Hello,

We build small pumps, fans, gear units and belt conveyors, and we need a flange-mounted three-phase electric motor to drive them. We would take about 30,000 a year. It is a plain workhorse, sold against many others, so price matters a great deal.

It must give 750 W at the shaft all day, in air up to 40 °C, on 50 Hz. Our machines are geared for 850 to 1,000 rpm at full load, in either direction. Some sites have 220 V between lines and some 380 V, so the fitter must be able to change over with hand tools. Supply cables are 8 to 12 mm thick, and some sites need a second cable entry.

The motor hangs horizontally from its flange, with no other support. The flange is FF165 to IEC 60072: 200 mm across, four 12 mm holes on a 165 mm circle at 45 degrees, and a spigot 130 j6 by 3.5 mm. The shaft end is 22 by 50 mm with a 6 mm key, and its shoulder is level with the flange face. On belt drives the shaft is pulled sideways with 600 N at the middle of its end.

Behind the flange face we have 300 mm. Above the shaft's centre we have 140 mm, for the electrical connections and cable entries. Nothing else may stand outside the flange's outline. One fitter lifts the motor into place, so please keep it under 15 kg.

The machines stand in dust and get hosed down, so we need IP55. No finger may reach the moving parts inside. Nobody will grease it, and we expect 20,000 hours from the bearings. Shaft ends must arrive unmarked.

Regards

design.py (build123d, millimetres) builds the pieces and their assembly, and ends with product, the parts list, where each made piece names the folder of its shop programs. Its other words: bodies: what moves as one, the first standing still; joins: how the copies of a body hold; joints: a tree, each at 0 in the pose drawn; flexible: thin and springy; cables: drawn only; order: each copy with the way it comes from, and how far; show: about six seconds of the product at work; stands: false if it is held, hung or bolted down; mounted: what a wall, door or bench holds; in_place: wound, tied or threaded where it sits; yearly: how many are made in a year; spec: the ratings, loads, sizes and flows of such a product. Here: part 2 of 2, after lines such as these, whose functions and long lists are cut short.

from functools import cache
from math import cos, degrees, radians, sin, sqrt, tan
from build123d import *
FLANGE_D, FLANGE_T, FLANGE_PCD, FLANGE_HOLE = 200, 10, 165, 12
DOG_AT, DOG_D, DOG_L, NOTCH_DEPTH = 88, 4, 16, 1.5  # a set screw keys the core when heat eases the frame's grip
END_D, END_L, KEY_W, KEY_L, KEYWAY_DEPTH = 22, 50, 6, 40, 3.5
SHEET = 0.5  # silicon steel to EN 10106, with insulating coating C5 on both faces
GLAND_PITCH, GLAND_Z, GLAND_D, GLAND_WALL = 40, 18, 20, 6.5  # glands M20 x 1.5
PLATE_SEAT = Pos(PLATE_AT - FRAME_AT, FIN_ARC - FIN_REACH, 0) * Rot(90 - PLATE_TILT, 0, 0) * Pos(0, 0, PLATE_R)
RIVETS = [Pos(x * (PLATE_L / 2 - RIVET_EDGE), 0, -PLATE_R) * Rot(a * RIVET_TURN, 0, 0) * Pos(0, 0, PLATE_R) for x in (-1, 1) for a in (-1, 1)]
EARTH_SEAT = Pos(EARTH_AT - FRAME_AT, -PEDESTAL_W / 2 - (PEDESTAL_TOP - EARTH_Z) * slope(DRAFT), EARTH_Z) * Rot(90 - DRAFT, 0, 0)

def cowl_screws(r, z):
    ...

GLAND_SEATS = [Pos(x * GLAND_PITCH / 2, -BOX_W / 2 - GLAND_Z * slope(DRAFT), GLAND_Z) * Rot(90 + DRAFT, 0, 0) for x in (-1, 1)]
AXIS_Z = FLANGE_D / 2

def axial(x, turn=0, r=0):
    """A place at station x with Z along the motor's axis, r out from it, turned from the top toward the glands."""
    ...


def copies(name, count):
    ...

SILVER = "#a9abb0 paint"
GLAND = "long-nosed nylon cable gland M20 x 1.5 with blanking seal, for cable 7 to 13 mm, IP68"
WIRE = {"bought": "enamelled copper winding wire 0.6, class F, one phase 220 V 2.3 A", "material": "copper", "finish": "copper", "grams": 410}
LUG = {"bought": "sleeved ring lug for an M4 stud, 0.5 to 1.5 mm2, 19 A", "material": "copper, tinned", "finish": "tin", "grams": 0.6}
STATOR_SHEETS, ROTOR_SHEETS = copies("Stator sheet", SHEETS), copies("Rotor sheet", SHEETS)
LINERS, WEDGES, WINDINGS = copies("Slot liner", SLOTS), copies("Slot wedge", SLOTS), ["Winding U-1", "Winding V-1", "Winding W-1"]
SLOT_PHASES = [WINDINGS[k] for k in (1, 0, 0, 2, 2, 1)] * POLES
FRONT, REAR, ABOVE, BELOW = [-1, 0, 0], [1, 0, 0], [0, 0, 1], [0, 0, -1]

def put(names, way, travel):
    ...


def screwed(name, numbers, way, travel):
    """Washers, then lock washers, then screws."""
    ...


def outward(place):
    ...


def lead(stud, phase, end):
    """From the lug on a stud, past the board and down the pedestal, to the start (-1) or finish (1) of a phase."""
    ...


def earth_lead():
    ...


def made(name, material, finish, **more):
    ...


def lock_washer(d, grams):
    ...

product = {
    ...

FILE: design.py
    "pieces": {
        **made("Frame", "aluminium A380", SILVER),
        **made("Flange shield", "cast iron", "#77777a paint"),  # face and spigot stay bare, the recess is only primed
        **made("Rear shield", "aluminium A380", SILVER),
        **made("Stator sheet", "electrical steel M400-50A", "steel"),
        **made("Rotor sheet", "electrical steel M400-50A", "steel"),
        **made("Slot liner", "PET", "white plastic", flexible=True),

        **made("Slot wedge", "PET", "white plastic", flexible=True),
        **made("Cage", "aluminium A380", "aluminium"),
        **made("Shaft", "steel C45", "steel"),
        **made("Shaft cap", "LDPE", "#e6bf55 plastic", flexible=True),
        **made("Fan", "PP", "black plastic"),
        **made("Cowl", "steel DC01", SILVER),
        **made("Terminal box", "aluminium A380", SILVER),
        **made("Lid", "aluminium A380", SILVER),
        **made("Base gasket", "rubber NBR", "black rubber"),
        **made("Lid gasket", "rubber NBR", "black rubber"),
        **made("Terminal board", "bakelite", "#5a2d1c plastic"),
        **made("Link", "brass C260", "brass"),
        **made("Earth tag", "brass C260", "brass"),
        **made("Rating plate", "aluminium 5052-H32", "aluminium"),
        "Winding U": WIRE, "Winding V": WIRE, "Winding W": WIRE,
        "Bearing inner ring": {"bought": "BEARING 6205"},
        "Bearing outer ring": {"bought": "BEARING 6205"},
        "Wave washer": {"bought": "wave spring washer for bearing 6205, 51.6 x 43.5 x 0.6, free height 3.6, 140 N at 2.4", "material": "spring steel", "finish": "bright steel", "grams": 2.85, "flexible": True},
        "Shaft seal": {"bought": "rotary shaft seal 25 x 40 x 7, type AS, nbr", "material": "rubber", "finish": "black rubber", "grams": 11.8},
        "Key": {"bought": "parallel key DIN6885 A 6 x 6 x 40, steel C45", "material": "steel C45", "finish": "bright steel", "grams": 11},
        "Circlip": {"bought": "shaft circlip DIN 471 20 x 1.2, groove 19 x 1.3", "material": "spring steel", "finish": "blackened spring steel", "grams": 1.3, "flexible": True},
        "Lock washer": lock_washer(6, 0.8),
        "Box lock washer": lock_washer(5, 0.4),
        **{f"{name} lock washer": lock_washer(4, 0.2) for name in ("Cowl", "Board", "Terminal", "Earth", "Lid")},
        "Set screw": {"bought": "set screw with dog point, ISO 4028 M6 x 16", "material": "steel", "finish": "blackened steel", "grams": 2.4,
                      "threads": [{"male": True, "d": 6, "pitch": 1, "from": [0, 0, 0], "to": [0, 0, 3 - DOG_L]}]},
        "Lock nut": {"bought": "ISO4035 M6"},
        "Rear washer": {"bought": "ISO7089 M6"},
        "Box washer": {"bought": "ISO7089 M5"},
        "Board washer": {"bought": "ISO7089 M4"},
        "Front bolt": {"bought": "ISO4017 M6x25"},
        "Rear bolt": {"bought": "ISO4017 M6x35"},
        "Cowl washer": {"bought": "ISO7089 M4"},
        "Cowl screw": {"bought": "ISO7045 M4x10"},
        "Box screw": {"bought": "ISO7045 M5x16"},
        "Board screw": {"bought": "ISO7045 M4x12"},
        "Lid screw": {"bought": "ISO7045 M4x10"},
        "Terminal stud": {"bought": "ISO4017 M4x20", "finish": "brass"},
        "Terminal nut": {"bought": "ISO4032 M4", "finish": "brass"},
        "Terminal washer": {"bought": "ISO7089 M4", "finish": "brass"},
        "Earth washer": {"bought": "ISO7089 M4", "finish": "brass"},
        "Earth screw": {"bought": "ISO7045 M4x8", "finish": "brass"},
        "Ring lug": LUG, "Earth lug": LUG,
        "Gland body": {"bought": GLAND, "material": "pa6", "finish": "#ecece2 plastic", "grams": 6.5, "threads": [{"male": True, "d": GLAND_D, "pitch": 1.5, "from": [0, 0, 1], "to": [0, 0, -8]}]},
        "Gland nut": {"bought": GLAND, "material": "pa6", "finish": "#ecece2 plastic", "grams": 4.2},
        "Gland seal": {"bought": GLAND, "material": "rubber", "finish": "black rubber", "grams": 1.8},
        "Gland ring": {"bought": GLAND, "material": "rubber", "finish": "#ecece2 plastic", "grams": 0.3},
        "Plate rivet": {"bought": "round head grooved drive rivet ISO 8746 2.5 x 5", "material": "steel", "finish": "zinc steel", "grams": 0.3},
    },
    "bodies": {"stator": ["Frame-1"],
               "rotor": ["Shaft-1", "Cage-1", "Key-1", "Shaft cap-1", "Fan-1", "Circlip-1", *copies("Bearing inner ring", 2), *ROTOR_SHEETS]},
    "joins": [
        [STATOR_SHEETS[-1], "Frame-1", "press"], *[[sheet, "Shaft-1", "press"] for sheet in ROTOR_SHEETS[::8]],
        *[["Cage-1", sheet, "overmould"] for sheet in ROTOR_SHEETS],
        *[[*pair, "glue"] for pair in zip(STATOR_SHEETS, STATOR_SHEETS[1:])],
        *[[liner, STATOR_SHEETS[0], "glue"] for liner in LINERS],
        *[[piece, phase, "glue"] for pieces in (LINERS, WEDGES) for piece, phase in zip(pieces, SLOT_PHASES)],
        *[[name, "Shaft-1", "press"] for name in (*copies("Bearing inner ring", 2), "Key-1", "Fan-1", "Shaft cap-1")],
        ["Shaft seal-1", "Flange shield-1", "press"], ["Shaft seal-2", "Rear shield-1", "press"],
        *[[rivet, "Frame-1", "press"] for rivet in copies("Plate rivet", 4)],
    ],
    "joints": [{"name": "spin", "type": "hinge", "on": "stator", "moves": "rotor", "at": [0, 0, AXIS_Z], "axis": REAR}],
    # U1, V1 and W1 stand in the row at the glands, W2, U2 and V2 face them: links across make a delta for 220 V, along the far row a star for 380 V.
    # Supply cable, switch, fuses and overload relay belong to the installation
    "cables": [*[lead(k, k, -1) for k in range(3)], *[lead(3 + k, (k + 2) % 3, 1) for k in range(3)], earth_lead()],
    "order": [
        {"group": "wound stator", "steps": [
            {"put": STATOR_SHEETS[:1]}, *[put([sheet], REAR, SHEET + 1) for sheet in STATOR_SHEETS[1:]],
            put(LINERS, REAR, 90), *[{"put": [phase], "in_place": "wound"} for phase in WINDINGS], put(WEDGES, REAR, 115)]},
        {"group": "cage rotor", "steps": [
            {"put": ROTOR_SHEETS[:1]}, *[put([sheet], REAR, SHEET + 1) for sheet in ROTOR_SHEETS[1:]],
            put(["Cage-1"], REAR, 105), put(["Shaft-1"], FRONT, 200),
            put(["Bearing inner ring-1", "Bearing outer ring-1"], FRONT, 85), put(["Bearing inner ring-2", "Bearing outer ring-2"], REAR, 70)]},
        {"group": "board", "steps": [
            {"put": ["Terminal board-1"]}, put(copies("Terminal stud", 6), BELOW, 25), put(copies("Terminal nut", 6), ABOVE, 20)]},
        *[{"group": f"gland {k}", "steps": [{"put": [f"Gland {part}-{k}" for part in ("body", "ring", "seal", "nut")]}]} for k in (1, 2)],
        {"put": ["Frame-1"]}, put(["@wound stator"], REAR, 138), put(["Set screw-1"], ABOVE, 20), put(["Lock nut-1"], ABOVE, 10), put(["@cage rotor"], REAR, 230),
        put(["Flange shield-1"], FRONT, 85), put(copies("Lock washer", 3), FRONT, 20), put(copies("Front bolt", 3), FRONT, 45),
        put(["Wave washer-1"], REAR, 55), put(["Rear shield-1"], REAR, 70),
        put(copies("Rear washer", 3), REAR, 20), put(copies("Lock washer", 6)[3:], REAR, 20), put(copies("Rear bolt", 3), REAR, 45),
        put(["Shaft seal-1"], FRONT, 65), put(["Shaft seal-2"], REAR, 50),  # greased, over a sleeve
        put(["Fan-1"], REAR, 35), put(["Circlip-1"], REAR, 10), put(["Cowl-1"], REAR, 85),
        *[step for k, seat in enumerate(cowl_screws(0, 0)) for step in screwed("Cowl", [k + 1], outward(axial(0) * seat), 15)],
        put(["Earth tag-1"], outward(EARTH_SEAT), 15), *screwed("Earth", [1], outward(EARTH_SEAT), 15),
        put(["Earth lug-1"], ABOVE, 15), *screwed("Earth", [2], ABOVE, 15),
        put(["Base gasket-1"], ABOVE, 10), put(["Terminal box-1"], ABOVE, 15), *screwed("Box", [1, 2, 3, 4], ABOVE, 50),
        put(["Earth lug-2"], ABOVE, 30), *screwed("Earth", [3], ABOVE, 35), put(["@board"], ABOVE, 30), *screwed("Board", [1, 2], ABOVE, 35),
        *[put(names, ABOVE, 20) for names in (copies("Ring lug", 6), copies("Link", 3), copies("Terminal washer", 6), copies("Terminal lock washer", 6), copies("Terminal nut", 12)[6:])],
        *[put([f"@gland {k + 1}"], outward(seat), 20) for k, seat in enumerate(GLAND_SEATS)],
        put(["Lid gasket-1"], ABOVE, 15), put(["Lid-1"], ABOVE, 20), put(copies("Lid lock washer", 4), ABOVE, 15), put(copies("Lid screw", 4), ABOVE, 20),
        put(["Rating plate-1"], outward(PLATE_SEAT), 15),
        *[put([name], outward(PLATE_SEAT * place), 12) for name, place in zip(copies("Plate rivet", 4), RIVETS)],
        put(["Key-1"], ABOVE, 10), put(["Shaft cap-1"], FRONT, 55),
    ],
    "show": [{"move": {"spin": 90}, "seconds": 1.5}, {"move": {"spin": 2160}, "seconds": 4.5, "steady": True}],
    "stands": False, "mounted": ["Flange shield-1"],
    "spec": {"volts": 220, "watts": 750, "ip": 55, "size": [324, FLANGE_D, None], "grams": 12500,
             "mates": [["Flange shield-1", f"PCD {FLANGE_PCD}"]],
             "loads": [{"on": "Shaft-1", "newtons": 600, "way": BELOW, "at": [-END_L / 2, 0, AXIS_Z]}, {"joint": "spin", "newton_metres": 7.8}]},
}
